**Product**
A six-axis arc welding robot arm with its torch cable led through the arm, complete with wire feeder, reel holder and floor pedestal.

**Who needs it**
Small and medium fabrication shops that order a complete welding arm from a catalogue and couple it to a controller and welding source of their own. They weld brackets, frames and boxes, and change parts often.

**Targets**
- 1,500 a year
- Payload 6 kg at the tool face, torch included
- Reach 1,437 mm, from the swivel axis to the wrist's bend axis
- Speed: at least 200°/s on the three main axes, 380°/s on roll and bend, 550°/s on twist
- Travel: swivel ±150°, roll ±170°, bend ±115°, twist ±180°
- Repeatability ±0.1 mm at the wire tip
- Welding current 350 A at 60% duty
- At most 280 kg with pedestal and a full reel
- Pedestal foot within 500 × 500 mm; robot's foot 400 to 500 mm above the floor

**Safety and service**
- Every axis holds still when power fails
- The three main axes cannot run on if the control fails
- Nothing at welding voltage touches the frame
- Torch cable and wrist wiring can be renewed without opening a gear room
- Works among spatter and grinding dust

**Must fit**
- Three-phase 200 V supply, motors 3,400 W together
- Two MIL-DTL-5015 connectors, shell size 28
- Robot foot: four M16 on a 260 mm square
- Tool face: six M4 on a 50 mm circle, 36 mm pilot, 5 mm dowel
- Wire reel: 51 mm bore, 103 mm wide, 1.2 mm wire

**Our shop**
We cast, machine and cut gears. Fine boring ends at 100 mm diameter; larger seats are milled and come out up to 0.09 mm wide. Motors and precision reducers are bought.

The designer's answer:

## What the reach and payload ask

The reach is split into 160 mm from swivel to shoulder, a 560 mm upper arm, and a forearm whose bend axis lies 693 mm ahead of the elbow and 185 mm above it: 160 + 560 + √(693² + 185²) = 1,437 mm.

The worst static case is the arm stretched out level. With estimated masses, the shoulder carries 9.81 × (20 × 0.28 + 20 × 0.6 + 10 × 1.1 + 4 × 1.35 + 6 × 1.5) = 422 N m: upper arm, elbow with feeder, forearm, wrist and load.

At the wire tip, the roll axis has a lever of about 450 mm when the wrist is bent square. One milliradian of play there is 0.45 mm, so ±0.1 mm decides the wrist gearing.

## Layout choices

| Question | Chosen | Rejected, and why |
|---|---|---|
| Cables past the swivel | Through a hollow reducer | A loop outside: 340° round the 157 mm skirt pays out 0.93 m of cable |
| Shoulder weight | Motor alone | A balancer: 422 N m is already below the drive's 525 N m rating |
| Feeder | Behind the elbow | On the swivel body: saves about 16 N m, but lengthens the torch cable by at least the 560 mm arm and flexes it at two more joints |
| Wrist motors | In the root of the forearm fork | Behind the elbow with concentric shafts: their bevels would surround the torch cable where it bends |
| Roll backlash | Spring-loaded scissor gears | Plain gears on fixed centres: 0.08 / 47.5 = 1.7 mrad, or 0.76 mm at the wire, from one mesh |

The forearm ends in a fork. Bend enters through one beam, twist through the other, and the torch cable runs between them.

## Six drives

All motors are bought 200 V servos with spring-closed brakes and absolute encoders. Continuous torque is motor torque × ratio × 0.8, less where a reducer sets the limit.

| Axis | Motor, ratio | Need | Rated / peak, N m |
|---|---|---|---|
| Swivel | 750 W, 117.6 | about 57 kg m² of arm and load at full stretch; 670 / 57 reaches 225°/s in 0.33 s, rotors not counted | 225 / 670 |
| Shoulder | 1,600 W, 129 | 422 N m | 525 / 1,570 |
| Elbow | 750 W, 126 | 9.81 × (20 × 0.04 + 10 × 0.55 + 4 × 0.78 + 6 × 0.93) = 147 N m | 240 / 612 |
| Roll | 100 W, 71.25 | 15.9 N m, wrist square | 18 / 54 |
| Bend | 100 W, 70 | 3.1 N m wrist, 12.9 N m load | 16 / 34 |
| Twist | 100 W, 48 | 6 kg, 0.12 m off axis, as far as the bend axis allows: 7.1 N m | 12 / 24 |

The top speeds of 225, 425 and 629°/s turn the motors at 4,410 to 5,050 rpm.

The bend axis is the tight one: 12.9 / (6 × 9.81) = 0.219 m. With the flange 160 mm out and 30 mm offset, the 6 kg must have its centre within 57 mm of the tool face if it lies on the twist axis, and closer if it lies beside it.

## Joints that hold by friction

The round seats, milled slightly wide above 100 mm, centre the reducers but carry no torque. Nine M10 screws clamp the shoulder's output: 38 kN × 0.15 × (6 × 0.057 + 3 × 0.039) = 2,600 N m, 1.7 times the peak. Nine M8 do the same at the elbow, with 1,080 N m. Hardened washers spread the force on the aluminium, and one dowel clocks each face.

## Taking the play out of the wrist

The roll idler carries two scissor gears with a C-spring between them. One closes the pinion's mesh, the other the roll gear's. What remains is the gearhead's 3 arcmin / 4.75 = 0.18 mrad, about ±0.04 mm at the wire. A full load held sideways asks 15.9 N m of the roll axis. A C-spring of round wire, no thicker than its recess allows, would let a mesh open at an estimated 13 N m and give away about 0.76 mm at the wire. Square wire of the same 5.9 mm is 16 / (3π) = 1.7 times as stiff and holds both meshes shut up to 13 × 1.7 = 22 N m. On two flanks each, the meshes lose an estimated 1 and 2% of that to friction: 22 × 2 × 0.03 = 1.3 N m, out of the 18 − 15.9 = 2.1 N m that the roll drive has to spare. The fork's motors, 50 mm off the axis, can ask 2 × 0.66 × 9.81 × 0.05 = 0.65 N m more, and seals aren't counted: that roll carries this load isn't shown, and must be worked out from weighed parts.

The twist pinion runs in an eccentric cartridge. Turning it sets the last mesh; sliding it sets the bevels. About 0.9 mrad remains, and on the torch's 95 mm offset that is ±0.04 mm.

## A path for 350 A and for the wiring

350 A at 60% heats like 350 × √0.6 = 270 A without end. The torch cable has three 16 mm² silicone cores: 270² × 0.0175 / 48 = 27 W/m cold, about half as much again hot. A PTFE guide tube, 27 mm outside, parts it from the wrist wiring. The roll shaft's 47.6 mm bore leaves a 10 mm ring round the tube for two harnesses. Bush and bell mouth are silicone and phenolic for the same heat.

Four 16 mm² cores take the swivel's twist; one 80 mm² line climbs outside the arm to the feeder. The drive and signal harnesses pass the shoulder and elbow in conduits. Gas has its own hose to the feeder's valve. The wrist harnesses plug in behind the elbow cover. The feeder stands on an insulating foot, and the straightener on an insulating stem.

## Stops and pedestal

The main axes have solid stops just past their software limits. At 1,570 N m the shoulder's pin takes 1,570 / 0.1245 = 12.6 kN. On an 18 mm lever this bends its 20 mm section with 290 MPa, below the 345 MPa yield. Urethane sleeves soften the blow; behind the shoulder a buffer helps. But the weight of the arm stretched out backwards can raise the stress to 290 × 1,992 / 1,570 = 368 MPa, the buffer not counted, and a run at speed further. The pin then bends and is renewed; how far it bends must be worked out.

The pedestal is a 254 mm square tube between plates. Its four anchors stand 350 mm apart.

## Pieces and how they are made

At 1,500 a year, patterns, dies and moulds are worth having. Castings get 1.2° draft and 2.5 mm on machined faces.

| Pieces | Material | Process, and what it asks |
|---|---|---|
| Base | Cast iron | Sand cast on one core; it stands still, so weight does no harm |
| Swivel body | Ductile iron | Sand cast, machined from six sides |
| Upper arm, elbow and wrist housings | A356-T6 | Sand cast, cored; bearing and reducer seats machined |
| Fork, neck, gear cover | A356-T6 | Gravity die cast; fork's hub seats bored in line |
| Wrist lid, bearing cap | 6061-T6 | Milled from plate |
| Torch mount, pinion cartridge, reel spindle and cap | 6061-T6 | Turned |
| Gears, geared shafts, roll shaft | 42CrMo4 | Turned; teeth hobbed and induction hardened, those of roll and twist then ground |
| Tool flange, clamp ring, hubs, sleeve | C45 | Turned |
| Scissor spring | Spring steel | Bent from square wire and hardened; faces ground flat, as bending thickens the inner edge |
| Stop pins, shoulder stop | S355 | Turned; milled |
| Main covers | ABS | Injection moulded, ribless 2.5 to 3 mm walls |
| Pedestal, tray, cage, reel post and guide arm | S235 | Cut, bent or welded; painted or powder coated |
| Service, battery and rear covers | DC01 | Laser cut |
| Torch neck, tip holder, nozzle | Copper | Bent; turned |

Besides motors and reducers we buy bearings, seals, belts, bevel gears, feeder, torch body and connectors.

## Assembly and service

1. Weld and paint the pedestal. Join the swivel reducer to its body on the bench and lower both onto the base.
2. Add shoulder drive, upper arm, and the elbow housing with its two drives.
3. Build neck, roll shaft and fork as one unit. Draw the idler's winding pin through the gear cover once the gears mesh.
4. Build the wrist on the bench, set its meshes, and hang it in the fork on two hubs.
5. Draw and tie the harnesses, tension the belts on slotted motor plates, and fit the shoulder's and elbow's stops, guide tube and feeder.
6. Set each encoder with a 6 mm gauge, fit the torch, grease, and close the covers. Add cage and reel holder.

Grease plugs are reached from outside. Torch cable and wrist harnesses come out through the open bores.

## Check against the brief

| Target | Verdict |
|---|---|
| 6 kg | Met only with the load's centre close to the tool face: at the face, bend needs 9.6 + 3.1 = 12.7 of 16 N m. At 57 mm on the twist axis, less beside it, it needs all 16 with an estimated wrist, and roll may fall short; the limit must be set from weighed parts |
| Reach | Met: 1,437 mm |
| Speeds | 225, 425 and 629°/s by ratio; to be tested under load |
| Travel | Set to ±170°, ±190°, ±130° and ±200°; cable life at the ends to be tested |
| ±0.1 mm | Not shown: roll and twist alone may use ±0.08 mm, and the swivel's gears 0.16 / 96 / 36.75 × 1,437 = 0.065 mm, or ±0.03. These need a closer mesh, and the other axes' play a sum; then to be tested, also with a full load held sideways |
| 350 A, 60% | To be tested; the guide tube is estimated to reach 108 °C |
| 280 kg | Met by estimate: 252 kg has a part-used 6 kg coil. A full one is up to 6 × (240² − 150²) / (190² − 150²) = 15.5 kg, which makes 262 kg; to be weighed |
| Pedestal | Met: 420 mm square, 450 mm high |
| Holding, overrun | Brakes on six axes, stops on three; the brakes' torque must be specified, the shoulder's above 422 / 129 = 3.3 N m; to be tested |
| Insulation, spatter, dust | To be tested |
| Renewing cables | Met: no gear room is opened |
| Supply and fitting sizes | Met: 200 V, 3,400 W; all given interfaces kept |

The weak spots that remain are still open. The torch cable bends to an estimated 41 mm radius at the ends of the bend travel, so it is a wearing part; if it wears too fast, that travel must shrink towards the ±115° asked. Before release, the wire tip's repeatability must be measured with 6 kg held sideways. Roll, bend and twist have only software limits; what an overrun does to the cables must be worked out. The flange bearing's clamp ring is ground to suit each wrist, which costs bench time; whether 1,500 a year allow it is yet to be reckoned.

design.py (build123d, millimetres) builds the pieces and their assembly, and ends with product, the parts list, where each made piece names the folder of its shop programs. Its other words: bodies: what moves as one, the first standing still; joins: how the copies of a body hold; joints: a tree, each at 0 in the pose drawn; couples: gears, screws, belts and cables; cables: drawn only; order: each copy with the way it comes from, and how far; show: about six seconds of the product at work; stands: false if it is held, hung or bolted down; mounted: what a wall, door or bench holds; yearly: how many are made in a year; spec: the ratings, loads, sizes and flows of such a product; drives: what moves each axis; tools: tool points with their payload; unit: two parts of one bought reducer or screw; harnesses: wires and cables with their ends, holds and runs, cut to length. Part 1 of 5:

FILE: design.py
"""Six-axis arc welding robot, 6 kg, 1,437 mm reach, with through-arm torch, feeder, reel holder and pedestal."""
import cmath
import math
from collections import namedtuple
from contextlib import contextmanager
from functools import cache

from build123d import *


# ---------------------------------------------------------------- skeleton and pose
PEDESTAL_H = 450
SHOULDER_X, SHOULDER_Z = 160, 385
ARM_L = 560
ROLL_Z = 185  # roll axis above the elbow
BEND_X = 693  # bend axis ahead of the elbow
TWIST_Z = 30  # twist axis beside the bend axis
FLANGE_X = 160
BASE_TURN, ARM_LEAN, FOREARM_DIP, ROLL_TURN, BEND_TURN = 58, 34, 21.5, -12, 111

SWIVEL = Pos(0, 0, PEDESTAL_H)
BASE = SWIVEL * Rot(0, 0, BASE_TURN)
ARM = SWIVEL * Pos(SHOULDER_X, 0, SHOULDER_Z) * Rot(0, ARM_LEAN - 90, 0)
ELBOW = ARM * Pos(ARM_L, 0, 0) * Rot(0, FOREARM_DIP - ARM_LEAN + 90, 0)
NECK = ELBOW * Pos(0, 0, ROLL_Z)
FORK = NECK * Rot(ROLL_TURN, 0, 0)
WRIST = FORK * Pos(BEND_X, 0, 0) * Rot(0, BEND_TURN, 0)

DRAFT = 1.2
STOCK = 2.5  # left on cast faces that are machined
LEAD_IN = 0.5
PITCH = {3: 0.5, 4: 0.7, 5: 0.8, 6: 1, 8: 1.25, 10: 1.5, 12: 1.75, 16: 2, 20: 2.5}
CLEAR = {3: 3.4, 4: 4.5, 5: 5.5, 6: 6.6, 8: 9, 10: 11, 12: 13.5, 16: 18}
CAP_HEAD = {3: 5.5, 4: 7, 5: 8.5, 6: 10, 8: 13, 10: 16, 12: 18, 16: 24}
BUTTON_HEAD = {3: 5.7, 4: 7.6, 5: 9.5, 6: 10.5, 8: 14}
CLINCH = {4: (5.4, 7.9), 5: (6.4, 8.7)}  # shank and body of a self-clinching nut
HEX_KEY = {3: 2.5, 4: 3, 5: 4, 6: 5, 8: 6, 10: 8, 12: 10, 16: 14}
MIDDLE = [(0, 0)]
HUB = "hub"  # marks a circle about its centre in an outline; other entries are rounded corners


# ---------------------------------------------------------------- faces, outlines and features
class Datum:
    """A working face. Points on it are (x, y), (x, z) or (y, z), from whichever side it is seen."""

    def __init__(self, origin, x_dir, normal, hand=1):
        self.plane, self.hand = Plane(origin, x_dir, normal), hand

    def at(self, u=0, v=0, h=0, turn=0):
        return self.plane.location * Pos(u, v * self.hand, h) * Rot(0, 0, turn * self.hand)

    def up(self, h):
        return Datum(self.at(h=h).position, self.plane.x_dir, self.plane.z_dir, self.hand)

    def back(self):
        return Datum(self.plane.origin, self.plane.x_dir, -self.plane.z_dir, -self.hand)


def top(z):
    return Datum((0, 0, z), (1, 0, 0), (0, 0, 1))


def under(z):
    return top(z).back()


def near(y):
    return Datum((0, y, 0), (1, 0, 0), (0, -1, 0))


def far(y):
    return near(y).back()


def front(x):
    return Datum((x, 0, 0), (0, 1, 0), (1, 0, 0))


def rear(x):
    return front(x).back()


def leaning(origin, angle):
    """A top face tipped toward +x."""
    a = math.radians(angle)
    return Datum(origin, (math.cos(a), 0, -math.sin(a)), (math.sin(a), 0, math.cos(a)))


def polar(r, angle, about=(0, 0)):
    return about[0] + r * math.cos(math.radians(angle)), about[1] + r * math.sin(math.radians(angle))


def ring(d, count, start=0, about=(0, 0)):
    return [polar(d / 2, start + 360 * k / count, about) for k in range(count)]


def grid(du, dv, about=(0, 0)):
    return [(about[0] + a * du / 2, about[1] + b * dv / 2) for a, b in ((-1, -1), (1, -1), (1, 1), (-1, 1))]


def oblong(u0, u1, v0, v1, r):
    return [(u0, v0, r), (u1, v0, r), (u1, v1, r), (u0, v1, r)]


def disc(r, about=(0, 0)):
    return [(*about, r, HUB)]


def arcs(marks, inset=0):
    """(centre, radius, heading, turn) of each arc of an anticlockwise outline; tangents join them, and hollow arcs have a negative radius."""
    spots = [complex(m[0], m[1]) for m in marks]
    hubs = [m[2] if HUB in m else 0 for m in marks]
    if len(marks) == 1:
        return [(spots[0], hubs[0] - inset, a, math.pi) for a in (0.5 * math.pi, 1.5 * math.pi)]
    ways = [cmath.phase(b - a) + math.asin((p - q) / abs(b - a)) for a, b, p, q in zip(spots, spots[1:] + spots[:1], hubs, hubs[1:] + hubs[:1])]
    found = []
    for k, mark in enumerate(marks):
        way, turn = ways[k - 1], (ways[k] - ways[k - 1]) % math.tau
        if hubs[k] < 0 or not hubs[k] and turn > math.pi:
            turn -= math.tau
        if hubs[k]:
            found.append((spots[k], hubs[k] - inset, way, turn))
        else:
            r = max(mark[2] - inset, min(mark[2], 6)) if turn > 0 else -mark[2] - inset
            found.append((spots[k] + cmath.rect((r + inset) / math.cos(turn / 2), way + turn / 2) * 1j, r, way, turn))
    return found


def arc_point(arc, share):
    centre, r, way, turn = arc
    return centre - 1j * r * cmath.exp(1j * (way + turn * share))


def outline(datum, marks, inset=0):
    """The sketch of an outline on a face."""
    with BuildSketch(datum.plane) as sketch:
        if len(marks) == 1:
            with Locations((marks[0][0], marks[0][1] * datum.hand)):
                Circle(marks[0][2] - inset)
        else:
            bends = [[(p.real, p.imag * datum.hand) for p in (arc_point(a, s) for s in (0, 0.5, 1))][::datum.hand] for a in arcs(marks, inset)][::datum.hand]
            with BuildLine():
                for k, bend in enumerate(bends):
                    if math.dist(bends[k - 1][2], bend[0]) > 1e-6:
                        Line(bends[k - 1][2], bend[0])
                    if math.dist(bend[0], bend[2]) > 1e-6:
                        ThreePointArc(*bend)
            make_face()
    return sketch.sketch


def boss(datum, marks, height, edge=0, draft=DRAFT, inset=0):
    """An outline drawn up from a face with draft, its top edge rounded."""
    with BuildPart() as part:
        extrude(outline(datum, marks, inset), height, dir=datum.plane.z_dir, taper=draft)
        if edge:
            fillet(part.faces().sort_by(Axis(datum.plane.origin, datum.plane.z_dir))[-1].edges(), edge)
    return part.part


def slab(marks, y0, y1, edge=0, inset=0, parting=0, far_edge=None):
    """A side outline drawn both ways from the parting, with draft."""
    with BuildPart() as part:
        add(boss(near(parting), marks, parting - y0, edge, inset=inset))
        add(boss(far(parting), marks, y1 - parting, edge if far_edge is None else far_edge, inset=inset))
    return part.part


def spun(points, at=Location()):
    """A solid of revolution through (diameter, z) points."""
    with BuildPart() as part:
        with BuildSketch(Plane.XZ):
            Polygon(*[(d / 2, z) for d, z in points], align=None)
        revolve(axis=Axis.Z)
    return part.part.moved(at)


def rod(d, z0, z1, at=Location()):
    return Solid.make_cylinder(d / 2, z1 - z0).moved(at * Pos(0, 0, z0))


Flat = namedtuple("Flat", "datum marks height")  # faced down to the datum
Pocket = namedtuple("Pocket", "datum marks height")  # the datum is its floor
Bore = namedtuple("Bore", "datum points d depth cored", defaults=[0])  # from here on the datum is the mouth
Seat = namedtuple("Seat", "datum points d depth cored", defaults=[0])  # fine bored to H7 up to 100 across, milled above that; with a lead-in
Drill = namedtuple("Drill", "datum points d depth")
Cone = namedtuple("Cone", "datum points d depth", defaults=[2])  # 30 degree lead-in of a bore that an O-ring enters
Sink = namedtuple("Sink", "datum points d depth")  # a large twist drill, which leaves its 118 degree point
Ream = namedtuple("Ream", "datum points d depth")
Tap = namedtuple("Tap", "datum points d depth fine", defaults=[0])  # fine: the pitch, where it is not the coarse one
DRILL_POINT = math.tan(math.radians(20)) / 2  # cone of a 140 degree drill, in diameters
CONE_SLOPE = math.tan(math.radians(30))


def pitch_of(tap):
    return tap.fine or PITCH[tap.d]


def pilot_hole(cut):
    """Diameter and full depth of the drilled hole."""
    if isinstance(cut, Tap):
        return round(cut.d - pitch_of(cut) + 0.01, 1), cut.depth + 1.6 * pitch_of(cut)
    return (round(cut.d - 0.2, 1), cut.depth + 1) if isinstance(cut, Ream) else (cut.d, cut.depth)


def machine(cuts):
    """Takes the machined features off the piece that is being built."""
    waste = []
    for cut in cuts:
        if isinstance(cut, (Flat, Pocket)):
            waste += extrude(outline(cut.datum, cut.marks), cut.height, dir=cut.datum.plane.z_dir, mode=Mode.PRIVATE).solids()
            continue
        if isinstance(cut, Bore):
            wall = [(cut.d, 1), (cut.d, -cut.depth), (0, -cut.depth)]
        elif isinstance(cut, Seat):
            wall = [(cut.d + 2 * LEAD_IN + 0.6, 0.3), (cut.d, -LEAD_IN), (cut.d, -cut.depth), (0, -cut.depth)]
        elif isinstance(cut, Cone):
            wall = [(cut.d + 2 * CONE_SLOPE * (cut.depth + z), z) for z in (0.3, -cut.depth - 0.3)] + [(0, -cut.depth - 0.3)]
        else:
            d, depth = pilot_hole(cut)
            wall = [(cut.d, 1), (cut.d, -cut.depth)] + [(d, -cut.depth), (d, -depth)] * (d < cut.d) + [(0, -depth - d * (0.3 if isinstance(cut, Sink) else DRILL_POINT))]
        tool = spun([(0, wall[0][1]), *wall])
        waste += [tool.solid().moved(cut.datum.at(*p)) for p in cut.points]
    if waste:
        add(waste, mode=Mode.SUBTRACT)


Turned = namedtuple("Turned", "outside inside", defaults=[()])  # (diameter, z) points, z rising


def steps(*lands, z=0, inside=False, edge=LEAD_IN):
    """A turned contour from (diameter, length) lands, with its proud corners chamfered."""
    way, points = -1 if inside else 1, []
    for k, (d, length) in enumerate(lands):
        drops = [way * (d - lands[n][0]) / 2 if 0 <= n < len(lands) else edge for n in (k - 1, k + 1)]
        a, b = (min(edge, drop) for drop in drops)
        points += [(d - 2 * way * a, z), (d, z + a)] if a > 0 else [(d, z)]
        z += length
        points += [(d, z - b), (d - 2 * way * b, z)] if b > 0 else [(d, z)]
    return [p for k, p in enumerate(points) if k == 0 or math.dist(p, points[k - 1]) > 1e-6]


def bores(*lands, z=0, edge=LEAD_IN):
    return steps(*lands, z=z, inside=True, edge=edge)


def grooved(points, d, z, width):
    """The contour with a square groove down to diameter d, centred at z."""
    k = next(k for k, p in enumerate(points) if p[1] > z)
    land, z0, z1 = points[k][0], z - width / 2, z + width / 2
    return [*points[:k], (land, z0), (d, z0), (d, z1), (land, z1), *points[k:]]


def seal_lead(points, less, last=False):
    """The contour with a 20 degree cone at its first or last end, which opens a seal's lip; less: what ISO 6194 takes off the diameter."""
    way = -1 if last else 1
    (_, z), (d, _), *rest = points[::way]
    return [(d - less, z), (d, z + way * round(less / 2 / math.tan(math.radians(20)), 1)), *rest][::way]


def turn(shape):
    """Revolves a turned contour into the piece that is being built."""
    inside = shape.inside or [(0, shape.outside[0][1]), (0, shape.outside[-1][1])]
    with BuildSketch(Plane.XZ) as half:
        Polygon(*[(d / 2, z) for d, z in [*shape.outside, *inside[::-1]]], align=None)
    revolve(half.sketch, Axis.Z)


Gear = namedtuple("Gear", "module teeth z0 z1 thinning")  # thinning: this gear's half of the play of its mesh
# Thinning of hobbed gears ahead of a reducer, and of ground gears: under a scissor gear, on fixed centres, and with their mesh set at assembly.
HOBBED, SPRUNG, GROUND, SET_CLOSE = 0.08, 0.04, 0.015, 0.005


def half_tooth(module, teeth, r, thinning):
    """Half the angle that a 20 degree involute tooth fills at radius r."""
    base = module * teeth / 2 * math.cos(math.radians(20))
    roll = math.acos(min(1, base / r))
    return (math.pi / 2 - thinning / module) / teeth + math.tan(math.radians(20)) - math.radians(20) - math.tan(roll) + roll


def hob(gear):
    """Cuts the tooth gaps; a tooth stands on +x."""
    m, n = gear.module, gear.teeth
    root, tip = m * (n / 2 - 1.25), m * (n / 2 + 1.1)
    start = max(root, m * n / 2 * math.cos(math.radians(20)))
    with BuildSketch(Plane.XY.offset(gear.z0)) as gaps:
        Circle(tip + 1)
        flanks = [[polar(r, 360 * k / n + side * math.degrees(half_tooth(m, n, r, gear.thinning))) for r in (root, start, (start + tip) / 2, tip)] for k in range(n) for side in (-1, 1)]
        edges = [Edge.make_three_point_arc(*f[1:]) for f in flanks] + [Edge.make_line(*f[:2]) for f in flanks if start > root]
        edges += [Edge.make_line(flanks[k - 1][3 * (k % 2)], f[3 * (k % 2)]) for k, f in enumerate(flanks)]
        make_face(edges, mode=Mode.SUBTRACT)
    extrude(gaps.sketch, gear.z1 - gear.z0, mode=Mode.SUBTRACT)


def tip_d(gear):
    return gear.module * (gear.teeth + 2)


def centres(a, b):
    return a.module * (a.teeth + b.teeth) / 2


def meshing(a, phase, b, bearing):
    """The turn of gear b, which lies at that bearing from gear a, when a is turned by phase."""
    return bearing + 180 - 180 / b.teeth - (phase - bearing) * a.teeth / b.teeth


Sheet = namedtuple("Sheet", "t marks holes bends cuts", defaults=[(), (), ()])  # the flat blank, its bends, and what is drilled afterwards
Bend = namedtuple("Bend", "start end angle r")  # the flange lies to the left of the line
BEND_K = 0.38


def allowance(t, r, angle=90):
    return math.radians(abs(angle)) * (r + BEND_K * t)


def folded(sheet):
    """The blank, cut and then bent flange by flange."""
    with BuildPart() as blank:
        extrude(outline(top(0), sheet.marks), sheet.t)
        if sheet.holes:
            extrude([outline(top(0), hole).face() for hole in sheet.holes], sheet.t, mode=Mode.SUBTRACT)
    solid = blank.solid()
    for bend in sheet.bends:
        along = (Vector(bend.end) - Vector(bend.start)).normalized()
        out, length = Vector(0, 0, 1).cross(along), allowance(sheet.t, bend.r, bend.angle)
        root = Vector(bend.start) - out * length / 2
        axis = Axis(root + Vector(0, 0, sheet.t + bend.r if bend.angle > 0 else -bend.r), along)
        web = solid.split(Plane(root, z_dir=out), Keep.BOTTOM)
        flange = solid.split(Plane(root + out * length, z_dir=out), Keep.TOP).translate(-out * length).rotate(axis, bend.angle)
        knee = Solid.revolve(web.faces().sort_by(Axis(root, out))[-1], abs(bend.angle), axis if bend.angle > 0 else -axis)
        solid = web.fuse(knee, flange, tol=1e-5).solid()
    return solid


Servo = namedtuple("Servo", "flange plate pilot circle screw shaft reach stator brake encoder")
SERVO_1600 = Servo(100, 10, 95, 115, 8, 19, 45, 115, 38, 27)
SERVO_750 = Servo(80, 8, 70, 90, 6, 19, 35, 82, 34, 24)
SERVO_100 = Servo(40, 5, 30, 46, 4, 8, 20, 50, 24, 18)
KEY_W, KEY_TOP = 6, 12  # DIN 6885 key in a 19 shaft
SHAFT_FLAT = 3.5  # flat on an 8 shaft

# Heights run from the carrier's output face; groups are the carrier's screws, (radius, angle), three times round; port is its grease way and pin its dowel.
# Grease is pumped in on the output side, crosses the reducer and leaves on the motor's side; all six plugs lie outside
Cycloid = namedtuple("Cycloid", "carrier pilot flange circle screw count flange0 flange1 length bore out_screw groups port pin", defaults=[None])
REDUCER_1 = Cycloid(180, 215, 250, 233, 10, 12, 21, 43, 66, 70, 12, [(70, -40), (70, 0), (70, 40)], (75, 20))
REDUCER_2 = Cycloid(140, 160, 189, 175, 8, 16, 28, 50, 74, 34, 10, [(57, -10), (57, 10), (39, 0)], (39, -60), (57, 30))
REDUCER_3 = Cycloid(94, 113, 133, 123, 5, 16, 28, 46, 62, 34, 8, [(38, -12), (38, 12), (24, 0)], (26, 180), (37, 38))
CARRIER_PIN_D, CARRIER_PIN_L = 10, 30
GREASE_WAY, PORT_SEAL_D, PORT_SEAL_DEPTH = 6, 16, 1.5  # an O-ring seals each way at the carrier's face
PILOT_PLAY, MILLED_PLAY = 0.04, 0.09  # the reducers' h7 pilots lie under size; seats too large for the boring head are milled over size


def motor_holes(servo, about=(0, 0)):
    return ring(servo.circle, 4 if servo.screw > 4 else 2, 45, about)


def case_holes(reducer, about=(0, 0)):
    return ring(reducer.circle, reducer.count, 0 if reducer is REDUCER_1 else 180 / reducer.count, about)


def carrier_holes(reducer, start=0, about=(0, 0)):
    return [polar(r, start + a + third, about) for third in (0, 120, 240) for r, a in reducer.groups]


def carrier_pin(reducer, start=0, about=(0, 0)):
    return [polar(reducer.pin[0], start + reducer.pin[1], about)] if reducer.pin else []


def carrier_port(reducer, start=0, about=(0, 0)):
    return polar(reducer.port[0], start + reducer.port[1], about)


BUSH_D, BUSH_L, BUSH_SLIT, CONDUIT_D, CONDUIT_PITCH = 46, 12, 1, 16.6, 20  # rubber bushes that grip the two conduits
LINE_D, CLIP_REACH = 14, 16  # welding line, and its clip's screw from the line's middle
BUFFER_D = 24
PLUG_D, PLUG_PITCH, PLUG_THREAD, PLUG_FACE = 18, 1.5, 12, 25  # a DIN 908 plug, through which the wrist's eccentric is set
GLAND_D, GLAND_PITCH = 12, 1.5  # EN 60423

# Stops that are struck from the side are S355 pins in urethane sleeves. The peaks of axes 1, 2 and 3 bend them with 110, 290 and 260 MPa, under their yield of 345.
# An overrun bends the pin, which takes up the energy and is renewed: the shoulder's gives at 26 kN and the elbow's at 11, with 106 and 78 MPa on their seats
Stop = namedtuple("Stop", "d depth sleeve")
LARGE_STOP, SMALL_STOP, STOP_H = Stop(20, 34, 28), Stop(16, 56, 24), 32

# Mastering: a 6 mm pin through two holes (axes 1, 4 and 5; axis 6 through a gauge on the tool face),
# or a 6 mm block in two slots (axes 2 and 3), holds each axis at a known angle while its encoder is zeroed
GAUGE, GAUGE_DEPTH = 6, 5


def gauge_slot(face, about, angle, r0, r1):
    return Pocket(face.up(-GAUGE_DEPTH), [(*polar(r, angle, about), GAUGE / 2, HUB) for r in (r0, r1)], GAUGE_DEPTH)


def stop_pin(stop):
    return Turned(steps((stop.d - 0.04, stop.depth + STOP_H), z=-stop.depth, edge=1))


def make_turned(shape):
    with BuildPart() as part:
        turn(shape)
    return part.part


def make_large_stop_pin():
    return make_turned(stop_pin(LARGE_STOP))


def make_small_stop_pin():
    return make_turned(stop_pin(SMALL_STOP))


# ---------------------------------------------------------------- pedestal
PLATE_T, COLUMN_W, COLUMN_WALL, COLUMN_R = 19.05, 254, 6.35, 19
COLUMN_H = PEDESTAL_H - 2 * PLATE_T
FOOT_HOLES = grid(260, 260)
FLOOR_PLATE = Sheet(PLATE_T, oblong(-210, 210, -210, 210, 15), cuts=[Drill(top(PLATE_T), grid(350, 350), 22, PLATE_T + 1)])
TOP_PLATE = Sheet(PLATE_T, oblong(-175, 175, -175, 175, 8), [disc(40)], cuts=[Tap(top(PLATE_T), FOOT_HOLES, 16, PLATE_T + 5)])


def make_sheet(sheet):
    with BuildPart() as part:
        add(folded(sheet))
        machine(sheet.cuts)
    return part.part


def make_floor_plate():
    return make_sheet(FLOOR_PLATE)


def make_top_plate():
    return make_sheet(TOP_PLATE)


def make_column():
    with BuildPart() as part:
        with BuildSketch():
            RectangleRounded(COLUMN_W, COLUMN_W, COLUMN_R)
            RectangleRounded(COLUMN_W - 2 * COLUMN_WALL, COLUMN_W - 2 * COLUMN_WALL, COLUMN_R - COLUMN_WALL, mode=Mode.SUBTRACT)
        extrude(amount=COLUMN_H)
    return part.part


# ---------------------------------------------------------------- base: its connector box lies toward +x
DRUM_R, BASE_H, FOOT_W, FOOT_T = 163, 100, 300, 25
DECK_UNDER, CARRIER_Z, BASE_CEILING = 78, 92, 88
BOX_END, BOX_SIDE = 308, 92
BOX_SLOPE = leaning((274, 0, 64), 50)
SERVICE_WINDOW = oblong(-28, 36, -77, 77, 10)
SERVICE_HOLES = grid(78, 156, (4, 0))
BATTERY_AT = (196, 58)
BATTERY_HOLES = grid(84, 40)
SOCKETS = [(217, -36), (217, 36)]
SOCKET_D, SOCKET_PITCH, SOCKET_BARREL, SOCKET_FLANGE, SOCKET_HOLES = 44.45, 25.4 / 18, 41.3, 50.8, 39.7  # MIL-DTL-5015 shell 28: 1 3/4-18 thread, 2 inch flange
DUST_RING_HOLES = ring(308, 6, 30)
SLEEVE_D, SLEEVE_HOLES, SLEEVE_SEAL_Z = 65, ring(83, 4, 45), 21
BASE_FLOOR, BASE_EARTH = 8, (275, -45)
BASE_POSTS = [(122, -16), (122, 24)]
BASE_PORT = carrier_port(REDUCER_1, 60)
BASE_GREASE, BASE_GREASE_Y = (BASE_PORT[0], 84), 158  # drilled along a rib under the deck
STOP_R, SWIVEL_MASTER = 180, 25  # axis 1 is mastered so many degrees from its stop
SWIVEL_STOP = (STOP_R, 0)
PIN_HOLES = grid(276, 208)  # hold the casting on the mill
BASE_PINS = [Sink(under(-STOCK), PIN_HOLES, 14, 9), Drill(under(-STOCK), PIN_HOLES, 8, 31)]
BASE_CUTS = [
    Flat(under(0), oblong(-168, BOX_END + 5, -168, 168, 5), 4),
    Bore(under(DECK_UNDER - 4), MIDDLE, 164, 4, 54),
    Bore(under(DECK_UNDER), MIDDLE, REDUCER_1.bore - 1, 6, 56),
    Cone(under(DECK_UNDER), MIDDLE, REDUCER_1.bore),
    Bore(under(BASE_CEILING - 3), BASE_POSTS, 22, 3),
    Drill(under(DECK_UNDER), carrier_holes(REDUCER_1, 60), CLEAR[12], 19),
    Tap(under(DECK_UNDER), SLEEVE_HOLES, 5, 9),
    Tap(under(BASE_CEILING), BASE_POSTS, 5, 7.5),
    Tap(under(0), [BASE_EARTH], 5, BASE_FLOOR + 2),
    Drill(under(0), FOOT_HOLES, CLEAR[16], FOOT_T + 4),
    Flat(top(BASE_H), oblong(-168, 255, -168, 168, 5), 4),
    Bore(top(FOOT_T + 3), FOOT_HOLES, 32, 3),
    Seat(top(BASE_H), MIDDLE, REDUCER_1.carrier + MILLED_PLAY, BASE_H - CARRIER_Z, 54),
    Seat(top(CARRIER_Z), MIDDLE, REDUCER_1.bore, 15, 56),
    Bore(top(CARRIER_Z), [BASE_PORT], PORT_SEAL_D, PORT_SEAL_DEPTH),
    Drill(top(CARRIER_Z), [BASE_PORT], GREASE_WAY, CARRIER_Z - BASE_GREASE[1] + 1),
    Bore(top(BASE_H), SOCKETS, 42, 14),
    Tap(top(BASE_H), DUST_RING_HOLES, 5, 11),
    Tap(top(BASE_H), [p for s in SOCKETS for p in grid(SOCKET_HOLES, SOCKET_HOLES, s)], 3, 8),
    Seat(top(BASE_H), [SWIVEL_STOP], LARGE_STOP.d, LARGE_STOP.depth),
    Ream(top(BASE_H), [polar(STOP_R, SWIVEL_MASTER)], GAUGE, 7),
    Pocket(near(-BOX_SIDE), oblong(145, 247, 29, 87, 8.5), 5),
    Pocket(near(-BOX_SIDE + 12), oblong(160, 232, 36, 80, 5), 12),
    Tap(near(-BOX_SIDE), [(BATTERY_AT[0] + u, BATTERY_AT[1] + v) for u, v in BATTERY_HOLES], 4, 13),
    Bore(far(BASE_GREASE_Y + 4), [BASE_GREASE], 18, 4),
    Tap(far(BASE_GREASE_Y), [BASE_GREASE], 10, 12),
    Drill(far(BASE_GREASE_Y), [BASE_GREASE], 8.5, 55),
    Drill(far(BASE_GREASE_Y - 55), [BASE_GREASE], GREASE_WAY, 33),
    Flat(BOX_SLOPE, oblong(-55, 66, -100, 100, 5), 4),
    Tap(BOX_SLOPE, SERVICE_HOLES, 5, 9),
]


@cache
def base_skin():
    with BuildPart() as part:
        add(boss(top(-STOCK), oblong(100, BOX_END, -BOX_SIDE - 4, BOX_SIDE + 4, 8), BASE_H + 2 * STOCK))
        split(bisect_by=BOX_SLOPE.up(STOCK).plane, keep=Keep.BOTTOM)
        add(boss(top(-STOCK), disc(DRUM_R), BASE_H + 2 * STOCK))
        fillet([e for e in part.edges() if 125 < e.center().X < 140 and 30 < e.center().Z < 70], 8)
        add(boss(top(-STOCK), oblong(-FOOT_W / 2, FOOT_W / 2, -FOOT_W / 2, FOOT_W / 2, 10), FOOT_T + 2 * STOCK - 1, 3))
        add(boss(under(BASE_H + 4), disc(REDUCER_1.carrier / 2 - STOCK), BASE_H + 4 - CARRIER_Z - STOCK, 3, 3), mode=Mode.SUBTRACT)
    return part.part


@cache
def base_room():
    with BuildPart() as part:
        add(boss(near(83), oblong(120, BOX_END - 10, BASE_FLOOR, BASE_CEILING, 6), 166, draft=0))
        split(bisect_by=BOX_SLOPE.up(-13).plane, keep=Keep.BOTTOM)
        add(boss(BOX_SLOPE.up(-16), SERVICE_WINDOW, 22, draft=0))
        add(boss(top(-8), disc(149), BASE_CEILING + 8, 8))
        add(boss(under(BASE_CEILING + 1), disc(103), BASE_CEILING + 1 - DECK_UNDER + STOCK, 4, 20), mode=Mode.SUBTRACT)
        add([rod(18, BASE_CEILING - STOCK, BASE_H, Pos(*post)) for post in BASE_POSTS], mode=Mode.SUBTRACT)
        add(boss(under(BASE_CEILING + 1), disc(22, SWIVEL_STOP), 29, 5), mode=Mode.SUBTRACT)
        add(boss(under(BASE_CEILING + 1), oblong(BASE_PORT[0] - 11, BASE_PORT[0] + 11, 86, 158, 5), 16, 4, 3), mode=Mode.SUBTRACT)
        add(rod(58, 60, BASE_H))
    return part.part


def make_base():
    with BuildPart() as part:
        add(base_skin())
        add(base_room(), mode=Mode.SUBTRACT)
        machine(BASE_PINS + BASE_CUTS)
    return part.part


DUST_RING_T = 9.53
DUST_RING = Sheet(DUST_RING_T, [(*polar(r, 30 * k + a), 12) for k in range(12) for r, a in ((164, -5), (164, 5), (168, 9), (168, 21))], [disc(144)],
                  cuts=[Drill(top(DUST_RING_T), DUST_RING_HOLES, CLEAR[5], DUST_RING_T + 0.5)])
COUNTERSINK = 11.4
COVER_T = 1.9
WELD_SOCKET_AT, GAS_UNION_AT = (14, 0), (-10, -65)
WELD_SOCKET_HOLE = [(0, 0, 10.2, HUB), (0, 10.5, 2.2, HUB)]  # its nose keeps the socket from turning
SERVICE_PLATE = Sheet(COVER_T, oblong(-42, 50, -86, 86, 6), [*(disc(CLEAR[5] / 2, p) for p in SERVICE_HOLES), disc(6.2, GAS_UNION_AT),
                                                             [(WELD_SOCKET_AT[0] + u, WELD_SOCKET_AT[1] + v, *rest) for u, v, *rest in WELD_SOCKET_HOLE]])
BOARD_L, BOARD_W, BOARD_T, BOARD_HOLES, BOARD_LIFT = 68, 40, 1.6, [(-28, -13), (28, -13)], 10
CELL_AT = (0, 9.5)
BATTERY_COVER = Sheet(COVER_T, oblong(-49, 49, -27, 27, 6), [*(disc(CLEAR[4] / 2, p) for p in BATTERY_HOLES), *(disc(CLEAR[3] / 2, (u, -v)) for u, v in BOARD_HOLES)])


def make_dust_ring():
    with BuildPart() as part:
        add(make_sheet(DUST_RING))
        with Locations(*[top(DUST_RING_T).at(*p) for p in DUST_RING_HOLES]):
            CounterSinkHole(CLEAR[5] / 2, COUNTERSINK / 2, counter_sink_angle=90)
    return part.part


def make_service_plate():
    return make_sheet(SERVICE_PLATE)


def make_battery_cover():
    return make_sheet(BATTERY_COVER)


def make_battery_board():
    with BuildPart() as part:
        with BuildSketch():
            Rectangle(BOARD_L, BOARD_W)
            with Locations(*BOARD_HOLES):
                Circle(1.6, mode=Mode.SUBTRACT)
            with Locations(*grid(46.5, 12, CELL_AT)[1::2]):  # the cell holder's pegs
                Circle(1.3, mode=Mode.SUBTRACT)
        extrude(amount=BOARD_T)
    return part.part


CABLE_SLEEVE = Turned(grooved(seal_lead(steps((96, 5), (REDUCER_1.bore - 0.06, 28), (SLEEVE_D - 0.04, 109), z=-5), 4, last=True), REDUCER_1.bore - 3.2, SLEEVE_SEAL_Z, 2.65),
                      bores((57.15, 142), z=-5, edge=1))  # its O-ring, squeezed 20% in the carrier, keeps the grease in
CABLE_SLEEVE_CUTS = [Drill(under(-5), SLEEVE_HOLES, CLEAR[5], 6)]


def make_cable_sleeve():
    with BuildPart() as part:
        turn(CABLE_SLEEVE)
        machine(CABLE_SLEEVE_CUTS)
    return part.part


# ---------------------------------------------------------------- axis 1 gearing
CENTRE_TEETH, PINION_1_TEETH = Gear(2, 96, 0, 14, HOBBED), Gear(2, 30, 18, 36, HOBBED)
CENTRE_Z, CENTRE_HOLES = 171, ring(108, 6)
CENTRE_GEAR = Turned(steps((tip_d(CENTRE_TEETH), 14), (86, 5), (80, 10)), bores((78, 5), (70, 24)))
CENTRE_GEAR_CUTS = [Drill(top(14), CENTRE_HOLES, CLEAR[6], 15), Bore(top(14), CENTRE_HOLES, 11, 6.5)]
SWIVEL_PINION = Turned(steps((36, 14), (tip_d(PINION_1_TEETH), 18), z=4), bores((SERVO_750.shaft, 32), z=4))
MOTOR_1_BEARING = 168
MOTOR_1 = polar(centres(CENTRE_TEETH, PINION_1_TEETH), MOTOR_1_BEARING)
KEYWAY_TOP = KEY_TOP + 0.3


def make_centre_gear():
    with BuildPart() as part:
        turn(CENTRE_GEAR)
        machine(CENTRE_GEAR_CUTS)
        hob(CENTRE_TEETH)
    return part.part


def make_swivel_pinion():
    with BuildPart() as part:
        turn(SWIVEL_PINION)
        Box(KEYWAY_TOP, KEY_W, 80, align=(Align.MIN, Align.CENTER, Align.CENTER), mode=Mode.SUBTRACT)
        hob(PINION_1_TEETH)
    return part.part


# ---------------------------------------------------------------- swivel body
SHOULDER = (SHOULDER_X, SHOULDER_Z)
SKIRT_R, SKIRT_Z, ROOF_UNDER, ROOF_Z = 157, 111.5, 190, 205
WALL_NEAR, WALL_FAR, SWIVEL_WALL = -80, 135, 9
ARM_FACE, ARM_SEAT = -88, -100  # the upper arm's inner face, and the carriers' seats in it
CASE_1_Z, CASE_2_Y = CARRIER_Z + REDUCER_1.flange1, ARM_SEAT + REDUCER_2.flange1
SWIVEL_SIDE = [(-198, 176, 8), (148, 176, 10), (164, 274, 20), (*SHOULDER, 104, HUB), (54, 402, 10), (24, 398, 30), (-198, 198, 8)]
HOOD_SIDE = [(-18, 184, 10), (116, 184, 20), (150, 226, 10), (96, 260.5, 12), (-18, 213, 10)]  # its crest clears the upper arm until the rear stop is solid
HOOD_Y = -176
HOOD_FACE = leaning((115, -146, 244), 33)
RIM = leaning((-197, 0, 193.5), -42)  # the sloping seat of the motor cover
RIM_Y0, RIM_Y1 = -55, 109
RIM_HOLES = [(u, v) for u in (100, 205) for v in (RIM_Y0 + 7, RIM_Y1 - 7)]
EYES, EYE_Z = [(-3, -70), (-30, 124)], 382
SWIVEL_POSTS = [(-52, -26), (-30, 56), (-92, -28)]
SHOULDER_STOP = (-28, -112)
FEED_THROUGH, FEED_THROUGH_D, OVERHANG_Z = (-168, -50), 24, 179
RATING_AT, RATING_HOLES = (-28, 268), grid(77, 45)
SKIRT_CLIP, SKIRT_CLIP_Y, SKIRT_CLIP_HOLES = (-41, 165), -158, ring(13, 2)
CAP_HOLES = ring(186, 4)
POST_X, POST_HOLES = -110, [(-135, 207), (-85, 207), (-85, 262)]
SWIVEL_GREASE, SHOULDER_GREASE = (-62, -100), (SHOULDER_X, -23)  # outlets, opened while grease is pumped in
FEED_THROUGH_HOLES = [(FEED_THROUGH[0] - 17, FEED_THROUGH[1] + v) for v in (11.5, -11.5)]
CLAMP_HOLES = [(-104, 87), (-96, -96)]  # hold the casting on the mill; they pass the grease room inside cast posts
SWIVEL_CLAMP_CUTS = [Drill(top(ROOF_Z + 5), CLAMP_HOLES, 8.5, 80)]
HOOD_CUTS = [Sink(HOOD_FACE.up(8), MIDDLE, BUSH_D, 8 + BUSH_L)]
SWIVEL_CUTS = [
    Flat(far(WALL_FAR), oblong(-205, 270, 168, 495, 5), 4),
    Bore(far(4), [SHOULDER], 138, 4, 86),
    Tap(far(0), motor_holes(SERVO_1600, SHOULDER), 8, 23),
    Tap(far(WALL_FAR), [(SHOULDER_X + u, SHOULDER_Z + v) for u, v in CAP_HOLES], 5, 11),
    Tap(far(WALL_FAR), POST_HOLES, 8, 15),
    Flat(under(SKIRT_Z), oblong(-165, 195, -165, 165, 5), 7),
    Bore(under(CASE_1_Z - 4), MIDDLE, REDUCER_1.flange + 4, 4, 206),
    Seat(under(CASE_1_Z), MIDDLE, REDUCER_1.pilot + MILLED_PLAY, 32, 206),
    Cone(under(CASE_1_Z), MIDDLE, REDUCER_1.pilot + MILLED_PLAY),
    Seat(under(ROOF_UNDER), MIDDLE, 100, 10, 76),
    Bore(under(ROOF_UNDER + 10), MIDDLE, 94, 2, 76),
    Seat(under(ROOF_UNDER + 12), MIDDLE, 85, 10, 76),
    Bore(under(OVERHANG_Z - 4), [FEED_THROUGH], 32, 4),
    Pocket(under(OVERHANG_Z), oblong(-194, -170, -69, -31, 7), 4),
    Bore(under(OVERHANG_Z), [FEED_THROUGH], FEED_THROUGH_D, 10),
    Tap(under(OVERHANG_Z), FEED_THROUGH_HOLES, 4, 7.5),
    Tap(under(CASE_1_Z), case_holes(REDUCER_1), 10, 21),
    Ream(under(113), [SWIVEL_STOP], GAUGE, 24),
    Bore(near(WALL_NEAR), [SHOULDER], REDUCER_2.flange + 2, CASE_2_Y - WALL_NEAR, 150),
    Seat(near(CASE_2_Y), [SHOULDER], REDUCER_2.pilot + MILLED_PLAY, 23.5, 150),
    Cone(near(CASE_2_Y), [SHOULDER], REDUCER_2.pilot + MILLED_PLAY),
    Seat(near(-20), [SHOULDER], SERVO_1600.pilot, 21, 86),
    Tap(near(CASE_2_Y), case_holes(REDUCER_2, SHOULDER), 8, 16),
    Bore(near(SKIRT_CLIP_Y - 4), [(SKIRT_CLIP[0], SKIRT_CLIP[1] + 8)], 42, 4),
    Tap(near(SKIRT_CLIP_Y), [(SKIRT_CLIP[0] + u, SKIRT_CLIP[1] + CLIP_REACH) for u, _ in SKIRT_CLIP_HOLES], 5, 10),
    Tap(near(WALL_NEAR), [(RATING_AT[0] + u, RATING_AT[1] + v) for u, v in RATING_HOLES], 3, 6),
    gauge_slot(near(WALL_NEAR), SHOULDER, 0, 92, 108),
    Pocket(top(ROOF_Z), oblong(MOTOR_1[0] - 42, MOTOR_1[0] + 42, MOTOR_1[1] - 42, MOTOR_1[1] + 42, 10), 4),
    Seat(top(ROOF_Z), [MOTOR_1], SERVO_750.pilot, 16, 62),
    Bore(top(166), [MOTOR_1], 30, 8),
    Bore(top(ROOF_Z + 12), SWIVEL_POSTS, 22, 12),
    Bore(top(EYE_Z + 4), EYES, 28, 4),
    Bore(top(ROOF_Z + 12), [SHOULDER_STOP, SWIVEL_GREASE], 28, 12),
    Bore(top(SHOULDER_Z + 104), [SHOULDER_GREASE], 22, 3),
    Tap(top(ROOF_Z), motor_holes(SERVO_750, MOTOR_1), 6, 10),
    Tap(top(ROOF_Z), SWIVEL_POSTS, 5, 8),
    Tap(top(ROOF_Z), [SHOULDER_STOP], 8, 18),
    Tap(top(EYE_Z), EYES, 10, 20),
    Tap(top(ROOF_Z), [SWIVEL_GREASE], 10, 19),
    Tap(top(SHOULDER_Z + 101), [SHOULDER_GREASE], 10, 28),
    Pocket(RIM, oblong(-14, 316, RIM_Y0 - 1, RIM_Y1 + 1, 10), 5),
    Tap(RIM, RIM_HOLES, 5, 14),
]


@cache
def swivel_skin():
    with BuildPart() as part:
        add(slab(oblong(-200, 200, SKIRT_Z - 5.5, ROOF_Z + 4.5, 8), -170, 170))
        add(rod(2 * SKIRT_R, 90, 230), mode=Mode.INTERSECT)
        add(boss(far(WALL_FAR - 4), oblong(-190, 190, 160, 260, 5), 40, draft=-20), mode=Mode.SUBTRACT)
        add(slab(SWIVEL_SIDE, WALL_NEAR, WALL_FAR + STOCK, 4, far_edge=0))
        add(boss(near(0), HOOD_SIDE, -HOOD_Y, 5))
        add(slab(oblong(-171, -100, 146, 190, 10), -30, 72, 7))  # blister over the pinion
        add(slab([(140, 114, 5), (190, 114, 5), (190, 136, 5), (171, 136, 4), (152, 168, 5), (140, 168, 5)], -15, 15, 3))  # stop lug and its gusset
        add(boss(near(0), [(96, 137, 3), (150, 137, 3), (150, 166, 3)], 108, 1))  # gusset under the hood
        add(boss(near(-135), disc(19, (SKIRT_CLIP[0], SKIRT_CLIP[1] + 8)), -135 - SKIRT_CLIP_Y + STOCK, draft=3))
        for eye in EYES:
            add(spun([(0, -60), (14, -57), (26, -46), (26, STOCK - 0.5), (0, STOCK)], top(EYE_Z).at(*eye)))
        for panel in ([(-160, 216, 4), (-82, 216, 5), (-82, 286, 5)], [(20, 246, 5), (84, 276, 5), (48, 330, 60), (44, 362, 8), (20, 362, 8)]):
            add(boss(far(WALL_NEAR - 1), panel, 3, draft=30), mode=Mode.SUBTRACT)
    return part.part


@cache
def swivel_room():
    with BuildPart() as part:
        add(slab([(-184, 187, 6), (140, 187, 8), (157, 283, 20), (*SHOULDER, 94, HUB), (58, 384, 10), (24, 378, 30), (-184, 200, 6)], WALL_NEAR + SWIVEL_WALL, WALL_FAR - 12, 3))
        add(boss(RIM.up(-30), oblong(36, 262, RIM_Y0 + 15, RIM_Y1 - 15, 10), 38, draft=0))
        add(boss(top(195), oblong(MOTOR_1[0] - 47, -60, RIM_Y0 + 16, RIM_Y1 - 16, 10), 40, draft=0))
        add(rod(172, 100, WALL_FAR + 10, far(0).at(*SHOULDER)))
        add(boss(far(-90), disc(103, SHOULDER), 90 + STOCK, 3, 0), mode=Mode.SUBTRACT)
        add(boss(top(170), disc(SKIRT_R - 1), ROOF_Z - 3 - 170, 3), mode=Mode.SUBTRACT)
        add(boss(top(170), oblong(MOTOR_1[0] - 45, MOTOR_1[0] + 41, MOTOR_1[1] - 45, MOTOR_1[1] + 45, 10), ROOF_Z + STOCK - 170), mode=Mode.SUBTRACT)
        add(spun([(0, 190), (104, 190), (104, 202), (96, 216), (0, 216)]), mode=Mode.SUBTRACT)
        for post in SWIVEL_POSTS:
            add(rod(18, 190, ROOF_Z + STOCK, Pos(*post)), mode=Mode.SUBTRACT)
        add(boss(near(-60), [(5, 199, 4), (112, 199, 8), (128, 218, 5), (88, 244, 8), (5, 209, 4)], 106, 3, 0))  # cable duct under the hood
        add(spun([(0, 95), (294, 95), (292, CASE_1_Z - 7), (284, CASE_1_Z - STOCK), (209, CASE_1_Z - STOCK), (209, 170), (78, 170), (78, 225), (0, 225)]))
        add(spun([(0, 165), (284, 165), (292, 169), (292, ROOF_UNDER - 4), (284, ROOF_UNDER), (0, ROOF_UNDER)]) & Solid.make_box(400, 324, 200, Plane((-200, -200, 60))))
        add([rod(22, 160, 195, Pos(*hole)) for hole in CLAMP_HOLES], mode=Mode.SUBTRACT)
        add(rod(64, 165, 215, Pos(*MOTOR_1)))
        add(rod(72, 165, ROOF_UNDER, Pos(*MOTOR_1)))
        add(spun([(0, -90), (185, -90), (185, CASE_2_Y - STOCK), (154, CASE_2_Y - STOCK), (154, -20), (89, -20), (89, 10), (0, 10)], far(0).at(*SHOULDER)))
    return part.part


def make_swivel_body():
    with BuildPart() as part:
        add(swivel_skin())
        add(swivel_room(), mode=Mode.SUBTRACT)
        machine(SWIVEL_CLAMP_CUTS + SWIVEL_CUTS + HOOD_CUTS)
    return part.part


SHELL = 3  # wall of the moulded covers
SWIVEL_COVER_SIDE = [(-4, -20, 8), (304, -20, 8), (116, 113, 38)]


def swivel_cover_form(inset):
    """The cover as it stands on the rim; its flutes run along the pull and give way to the screws."""
    with BuildPart() as part:
        add(boss(near(RIM_Y1 + 5), SWIVEL_COVER_SIDE, RIM_Y1 - RIM_Y0 + 10, draft=0, inset=inset))
        add(boss(top(-1 if inset else 0), oblong(-30, 330, RIM_Y0 + inset, RIM_Y1 - inset, 8), 120, draft=2), mode=Mode.INTERSECT)
        fillet([e for e in part.edges() if e.center().Z > 5 and not RIM_Y0 + 20 < e.center().Y < RIM_Y1 - 20], 11 - inset)
        for u, v in RIM_HOLES:
            flute = oblong(u - 9, u + 9, *((v - 30, v + 7) if v < 0 else (v - 7, v + 30)), 7)
            add(boss(under(110), flute, 110 - SHELL + 2 * inset, draft=3, inset=-inset - 5.5), mode=Mode.SUBTRACT)
    return part.part


def make_swivel_cover():
    with BuildPart() as part:
        add(swivel_cover_form(0))
        add(swivel_cover_form(SHELL), mode=Mode.SUBTRACT)
        machine([Bore(top(SHELL), RIM_HOLES, CLEAR[5], SHELL)])
    return part.part


def shoulder_cover_form(inset):
    with BuildPart() as part:
        add(boss(top(-inset), disc(86 - inset), 54, 16 - inset, 3))
        if not inset:
            add(boss(top(0), disc(100), SHELL, 1))
    return part.part


def make_shoulder_cover():
    with BuildPart() as part:
        add(shoulder_cover_form(0))
        add(shoulder_cover_form(SHELL), mode=Mode.SUBTRACT)
        machine([Bore(top(SHELL), CAP_HOLES, CLEAR[5], SHELL)])
    return part.part


RATING_PLATE = Sheet(1.21, oblong(-43, 43, -27, 27, 4), [disc(CLEAR[3] / 2, p) for p in RATING_HOLES])


def make_rating_plate():
    return make_sheet(RATING_PLATE)


def make_conduit_bush():
    with BuildPart() as part:
        turn(Turned([(BUSH_D - 2, -BUSH_L), (BUSH_D - 0.2, -BUSH_L + 1.5), (BUSH_D - 0.1, 0)]))  # bonded in: the swinging conduits would work a pressed one out
        machine([Bore(top(0), ring(CONDUIT_PITCH, 2), CONDUIT_D, BUSH_L)])
        with Locations(*ring(BUSH_D, 2)):  # slits, by which it is laid round the finished harnesses
            Box(CONDUIT_D, BUSH_SLIT, 3 * BUSH_L, mode=Mode.SUBTRACT)
    return part.part


# ---------------------------------------------------------------- upper arm
ARM_PARTING, ARM_EAVES, BOSS_Y, CREST_Y = ARM_FACE + STOCK, -116, -134, -176
ELBOW_AT = (ARM_L, 0)
ARM_SIDE = [(0, 0, 103, HUB), (170, -21, 300), (415, -19, 380), (*ELBOW_AT, 76, HUB), (255, -714, 850, HUB)]
ARM_CREST = [(0, 0, 52, HUB), (160, 24, 140), (420, 24, 160), (*ELBOW_AT, 36, HUB), (255, -1228, 1300, HUB)]
ARM_RAMPS = [[(-120, -200, 1), (182, -200, 1), (68, BOSS_Y, 90), (-120, BOSS_Y, 1)], [(374, -200, 1), (660, -200, 1), (660, BOSS_Y, 1), (498, BOSS_Y, 90)]]
ARM_PANELS = [[(68, 61, 3), (86, 28, 3), (128, 49, 3)], [(440, 51, 3), (494, 26, 3), (516, 59, 3)]]  # sunk in the ramps
ARM_WINDOW = oblong(200, 360, 22, 84, 20)
ARM_WINDOW_HOLES = grid(176, 40, (280, 53))
SHOULDER_CLOCK, ELBOW_CLOCK = 65, 5
ARM_EARTH, ARM_EARTH_Y = (280, 50), -160
ARM_CLIPS = [(152, 48), (398, 48)]
MOUTH_TILT, MOUTH_SKEW = 28, 15
# The shoulder's stop meets the swivel body at both ends of the range. Its pin stands on a foot that is sunk in the solid middle of the arm:
# a spigot takes the shear, two screws take the tilt with 13 kN, and the pocket stays clear of the foot's end by the arm's edge
ARM_STOP, STOP_SCREWS = (120, -33), [(123, -12), (123, 58)]

STOP_SOLE, STOP_TOP, STOP_HEAD_Y, STOP_ROOT_R = ARM_FACE - 19, ARM_FACE + 4, ARM_FACE - 6.5, 2.3
STOP_SPIGOT_D, STOP_SPIGOT_L = 30, 8
STOP_FOOT, STOP_POCKET = ([(*ARM_STOP, toe, HUB), *((*STOP_SCREWS[k], half, HUB) for k in (0, 1, 0))] for toe, half in ((11, 17), (11.5, 17.05)))
STOP_SPIGOT, STOP_HORN = disc(STOP_SPIGOT_D / 2 - 0.03, STOP_SCREWS[0]), disc(LARGE_STOP.d / 2, ARM_STOP)
SHOULDER_STOP_CUTS = [Bore(far(STOP_TOP), STOP_SCREWS, 17, STOP_TOP - STOP_HEAD_Y), Drill(far(STOP_HEAD_Y), STOP_SCREWS, CLEAR[10], 21)]
# Hardened washers let the carriers' screws take 38 and 24 kN with 240 MPa on the casting: friction holds 2,600 and 1,080 N m, 1.7 times the peaks, and a dowel clocks each face.
WASHER_T = 1.6
SHOULDER_HEAD_Y, ELBOW_HEAD_Y = BOSS_Y + 13, BOSS_Y + 11
CARRIER_PINS = carrier_pin(REDUCER_2, SHOULDER_CLOCK) + carrier_pin(REDUCER_3, ELBOW_CLOCK, ELBOW_AT)
ARM_PORTS, ARM_GREASE_Y = [carrier_port(REDUCER_2, SHOULDER_CLOCK), carrier_port(REDUCER_3, ELBOW_CLOCK, ELBOW_AT)], BOSS_Y + 3  # flush plugs behind the conduits


def arm_mouth(x, z, way):
    """The face of a bush where the conduits enter the arm, looking toward the nearer joint."""
    t, s = math.radians(MOUTH_TILT), math.radians(MOUTH_SKEW)
    return Datum((x, -141, z), (way * math.sin(s), 0, math.cos(s)), (way * math.cos(t) * math.cos(s), -math.sin(t), -math.cos(t) * math.sin(s)))


def kidney(about, angle, r0, r1, r):
    return [(*polar(r0, angle, about), r), (*polar(r1, angle - 43, about), r), (*polar(r1, angle, about), 4 * r), (*polar(r1, angle + 43, about), r)]


ARM_MOUTHS = [arm_mouth(128, 22, -1), arm_mouth(432, 26, 1)]
ARM_CUTS = [
    Flat(far(ARM_FACE), oblong(-108, 641, -108, 141, 5), 4),
    Seat(far(ARM_FACE), MIDDLE, REDUCER_2.carrier + MILLED_PLAY, ARM_FACE - ARM_SEAT),
    Seat(far(ARM_FACE), [ELBOW_AT], REDUCER_3.carrier, ARM_FACE - ARM_SEAT),
    Pocket(far(ARM_FACE - 5), oblong(183, 377, 11, 95, 20), 5),
    Tap(far(ARM_FACE - 5), ARM_WINDOW_HOLES, 4, 12),
    Bore(far(ARM_EARTH_Y + 3), [ARM_EARTH], 22, 3),
    Tap(far(ARM_EARTH_Y), [ARM_EARTH], 5, 9),
    Ream(far(ARM_SEAT), CARRIER_PINS, CARRIER_PIN_D, CARRIER_PIN_L / 2 + 1),
    Bore(far(ARM_SEAT), ARM_PORTS, PORT_SEAL_D, PORT_SEAL_DEPTH),
    Pocket(far(STOP_SOLE), STOP_POCKET, ARM_FACE - STOP_SOLE),
    Seat(far(STOP_SOLE), STOP_SCREWS[:1], STOP_SPIGOT_D, STOP_SPIGOT_L + 0.5),
    Tap(far(STOP_SOLE), STOP_SCREWS, 10, 30),
    gauge_slot(far(ARM_FACE), (0, 0), -90, 92, 108),
    gauge_slot(far(ARM_FACE), ELBOW_AT, 0, 65, 80),
    *(Pocket(near(BOSS_Y + 7), kidney((0, 0), SHOULDER_CLOCK + a, 18, 80, 9), 18) for a in (0, 120, 240)),
    *(Pocket(near(BOSS_Y + 7), kidney(ELBOW_AT, ELBOW_CLOCK + a, 12, 56, 7), 12) for a in (0, 120, 240)),
    Bore(near(-150), [(52, 96), (104, -52), (513, 88), (472, -36)], 28, 30),
    Bore(near(BOSS_Y + 7), carrier_holes(REDUCER_2, SHOULDER_CLOCK), 21, 6 + WASHER_T),
    Bore(near(BOSS_Y + 7), carrier_holes(REDUCER_3, ELBOW_CLOCK, ELBOW_AT), 17, 4 + WASHER_T),
    Drill(near(SHOULDER_HEAD_Y), carrier_holes(REDUCER_2, SHOULDER_CLOCK), CLEAR[10], 22),
    Drill(near(ELBOW_HEAD_Y), carrier_holes(REDUCER_3, ELBOW_CLOCK, ELBOW_AT), CLEAR[8], 24),
    Tap(near(CREST_Y), [(x, z - CLIP_REACH) for x, z in ARM_CLIPS], 5, 12),
    Bore(near(BOSS_Y), ARM_PORTS, 15, ARM_GREASE_Y - BOSS_Y),
    Tap(near(ARM_GREASE_Y), ARM_PORTS, 10, 12),
    Drill(near(ARM_GREASE_Y), ARM_PORTS, GREASE_WAY, ARM_SEAT - ARM_GREASE_Y),
]
MOUTH_CUTS = [cut for mouth in ARM_MOUTHS for cut in (Sink(mouth.up(50), MIDDLE, BUSH_D, 50 + BUSH_L), Sink(mouth.up(-BUSH_L), MIDDLE, BUSH_D - 5, 18))]


@cache
def arm_skin():
    with BuildPart() as part:
        eaves = (ARM_PARTING - ARM_EAVES) * math.tan(math.radians(DRAFT))
        loft([outline(near(ARM_EAVES), ARM_SIDE, eaves), outline(near(CREST_Y), ARM_CREST)], ruled=True)
        add(boss(near(ARM_PARTING), ARM_SIDE, ARM_PARTING - ARM_EAVES))
        for ramp, panel in zip(ARM_RAMPS, ARM_PANELS):
            extrude(outline(top(-150), ramp), 300, mode=Mode.SUBTRACT)
            add(boss(top(-150), ramp, 300, draft=0).moved(Pos(0, 3, 0)) & boss(far(CREST_Y), panel, 50, draft=1.5, inset=-1), mode=Mode.SUBTRACT)
        for at, reducer in (((0, 0), REDUCER_2), (ELBOW_AT, REDUCER_3)):
            add(boss(near(ARM_FACE + 4), disc(reducer.carrier / 2 - STOCK, at), ARM_FACE + 4 - ARM_SEAT - STOCK, 3, 3), mode=Mode.SUBTRACT)
    return part.part


@cache
def arm_room():
    with BuildPart() as part:
        sections = []
        for x, z0, z1, c0, c1 in ((146, -26, 120, 12, 62), (215, -11, 127, 27, 68), (285, -10, 127, 28, 68), (350, -10, 122, 28, 65), (414, -17, 112, 22, 58)):
            sections.append(outline(front(x), [(CREST_Y + 9, c0, 8), (ARM_EAVES + 2, z0, 8), (ARM_FACE - 8, z0, 5), (ARM_FACE - 8, z1, 5), (ARM_EAVES + 2, z1, 8), (CREST_Y + 9, c1, 8)]))
        loft(sections)
        add(boss(near(ARM_FACE - 9), oblong(395, 492, -8, 72, 20), 13, 4))
        add(boss(near(ARM_FACE), oblong(176, 384, 4, 102, 24), 14, 3, 10), mode=Mode.SUBTRACT)
        add(boss(near(ARM_FACE), disc(33, STOP_SCREWS[0]), 70), mode=Mode.SUBTRACT)
        add(boss(far(CREST_Y), disc(9, ARM_EARTH), ARM_EARTH_Y + STOCK - CREST_Y, draft=3), mode=Mode.SUBTRACT)
        add(boss(far(ARM_FACE - 20), ARM_WINDOW, 28, draft=0))
    return part.part


def make_upper_arm():
    with BuildPart() as part:
        add(arm_skin())
        add(arm_room(), mode=Mode.SUBTRACT)
        machine(ARM_CUTS + MOUTH_CUTS)
    return part.part


def make_shoulder_stop():
    r = LARGE_STOP.d / 2
    with BuildPart() as horn:
        revolve(outline(near(0), [(0, -1, 0), (r + 4, -1, 0), (r + 4, 0, 0), (r, 0, STOP_ROOT_R), (r, STOP_H, 0), (0, STOP_H, 0)]), Axis.Z)
    with BuildPart() as part:
        add(horn.part.moved(far(STOP_TOP).at(*ARM_STOP)))
        extrude(outline(far(STOP_SOLE), STOP_FOOT), 2 * STOP_H, mode=Mode.INTERSECT)
        extrude(outline(far(STOP_SOLE), STOP_FOOT), STOP_TOP - STOP_SOLE)
        extrude(outline(near(STOP_SOLE), STOP_SPIGOT), STOP_SPIGOT_L)
        machine(SHOULDER_STOP_CUTS)
    return part.part


HARNESS_COVER = Sheet(2, oblong(184, 376, 12, 94, 19), [disc(CLEAR[4] / 2, p) for p in ARM_WINDOW_HOLES])


def make_harness_cover():
    return make_sheet(HARNESS_COVER)


# ---------------------------------------------------------------- axis 4 gearing
# The gears run on fixed centres, bored in one set-up, with 0.08 of play; runout, bores and warming move that between 0.03 and 0.15.
# The idler carries two scissor gears with a spring between them: the rear one meshes only with the pinion, the front one only with the roll gear.
# So each mesh is shut whatever the other's play, up to 22 N m at the roll. That leaves the gearbox's 3 arcmin / 4.75 = 0.18 mrad, or 0.04 each way at the wire.
GEAR_FACE, GEAR_FLOOR, GEARHEAD_X, GEARHEAD_L, GEARHEAD_PILOT = 140, 124, 114, 44, 26
ROLL_GEAR_X = 126
IDLER_TEETH = Gear(1, 64, 0, 7, SPRUNG)
SCISSOR_TEETH = IDLER_TEETH._replace(z0=1.5, z1=5.5)
SCISSOR_L, SCISSOR_ROOM, SCISSOR_COLLAR = 6.5, 3.1, 61
SCISSOR_Z = IDLER_TEETH.z1 + SCISSOR_L  # where the scissor gears lie face to face
ROLL_TEETH, PINION_4_TEETH = Gear(1, 95, 0, IDLER_TEETH.z1, SPRUNG), Gear(1, 20, 0, 12, SPRUNG)
ROLL_RELIEF_D, ROLL_RELIEF_W = 92, 6  # the rear scissor gear runs free in this groove of the roll gear
ROLL_FRONT_TEETH = ROLL_TEETH._replace(z0=ROLL_TEETH.z1 + ROLL_RELIEF_W, z1=SCISSOR_Z + SCISSOR_TEETH.z1)
ROLL_AT = (0, ROLL_Z)
IDLER_AT = (0, ROLL_Z - centres(ROLL_TEETH, IDLER_TEETH))
MOTOR_4_BEARING = -79
MOTOR_4 = polar(centres(IDLER_TEETH, PINION_4_TEETH), MOTOR_4_BEARING, IDLER_AT)
# The gearbox stands on its pilot in the housing's wall, on flange sealant. Four M4 hold 53 N m by friction against its 11.4, and its tilt adds 340 N to each.
GEARHEAD_CIRCLE, GEARHEAD_WALL, GEARHEAD_THREAD = 35, 7, 11
SPIGOT_D, SPIGOT_L, AXLE_END, AXLE_TOP = 11, 6, -7.7, 23
IDLER_LIP, IDLER_BEARING_W = 2, 15.9
AXLE_HEAD = IDLER_LIP + IDLER_BEARING_W
NECK_X0, NECK_X1, FORK_X = 176, 388, 390
FORK_HOLES, FORK_DOWEL = ring(76, 8, 22.5), [(38, 0)]
ROLL_BORE = 47.625  # 1 7/8 inch, as the tube comes
ROLL_SHAFT = Turned(seal_lead(steps((55, 12), (60, 76), (59, 160), (60, 14), (65, 18), (87, 10), (59.98, 3), z=100), 4), bores((ROLL_BORE, 293), z=100, edge=1))
ROLL_THREAD = (112, 129)  # M60 x 2 for the lock nut
REAR_BEARING_X, FRONT_BEARING_X = NECK_X0 - 3, NECK_X1 - 36
# The nut's force runs through gear, inner rings and spacer to the shaft's shoulder. The spacer is matched to its neck for 300 N on the balls; 30 K of warming make that 1.9 kN, a fifth of their static rating.
ROLL_SPACER_L = FRONT_BEARING_X - REAR_BEARING_X - 10
ROLL_SPACER = Turned(steps((65, ROLL_SPACER_L), edge=0.3), bores((60.325, ROLL_SPACER_L), edge=0.3))
ROLL_KEY = oblong(142, 170, -4, 4, 4)
ROLL_KEY_SEAT, ROLL_KEY_TOP = 27.5, 32.5
ROLL_SHAFT_CUTS = [Drill(top(FORK_X), FORK_HOLES, CLEAR[5], 11), Ream(top(FORK_X), FORK_DOWEL, 5, 6),
                   Pocket(Datum((ROLL_KEY_SEAT, 0, 0), (0, 0, 1), (1, 0, 0)), ROLL_KEY, 3)]
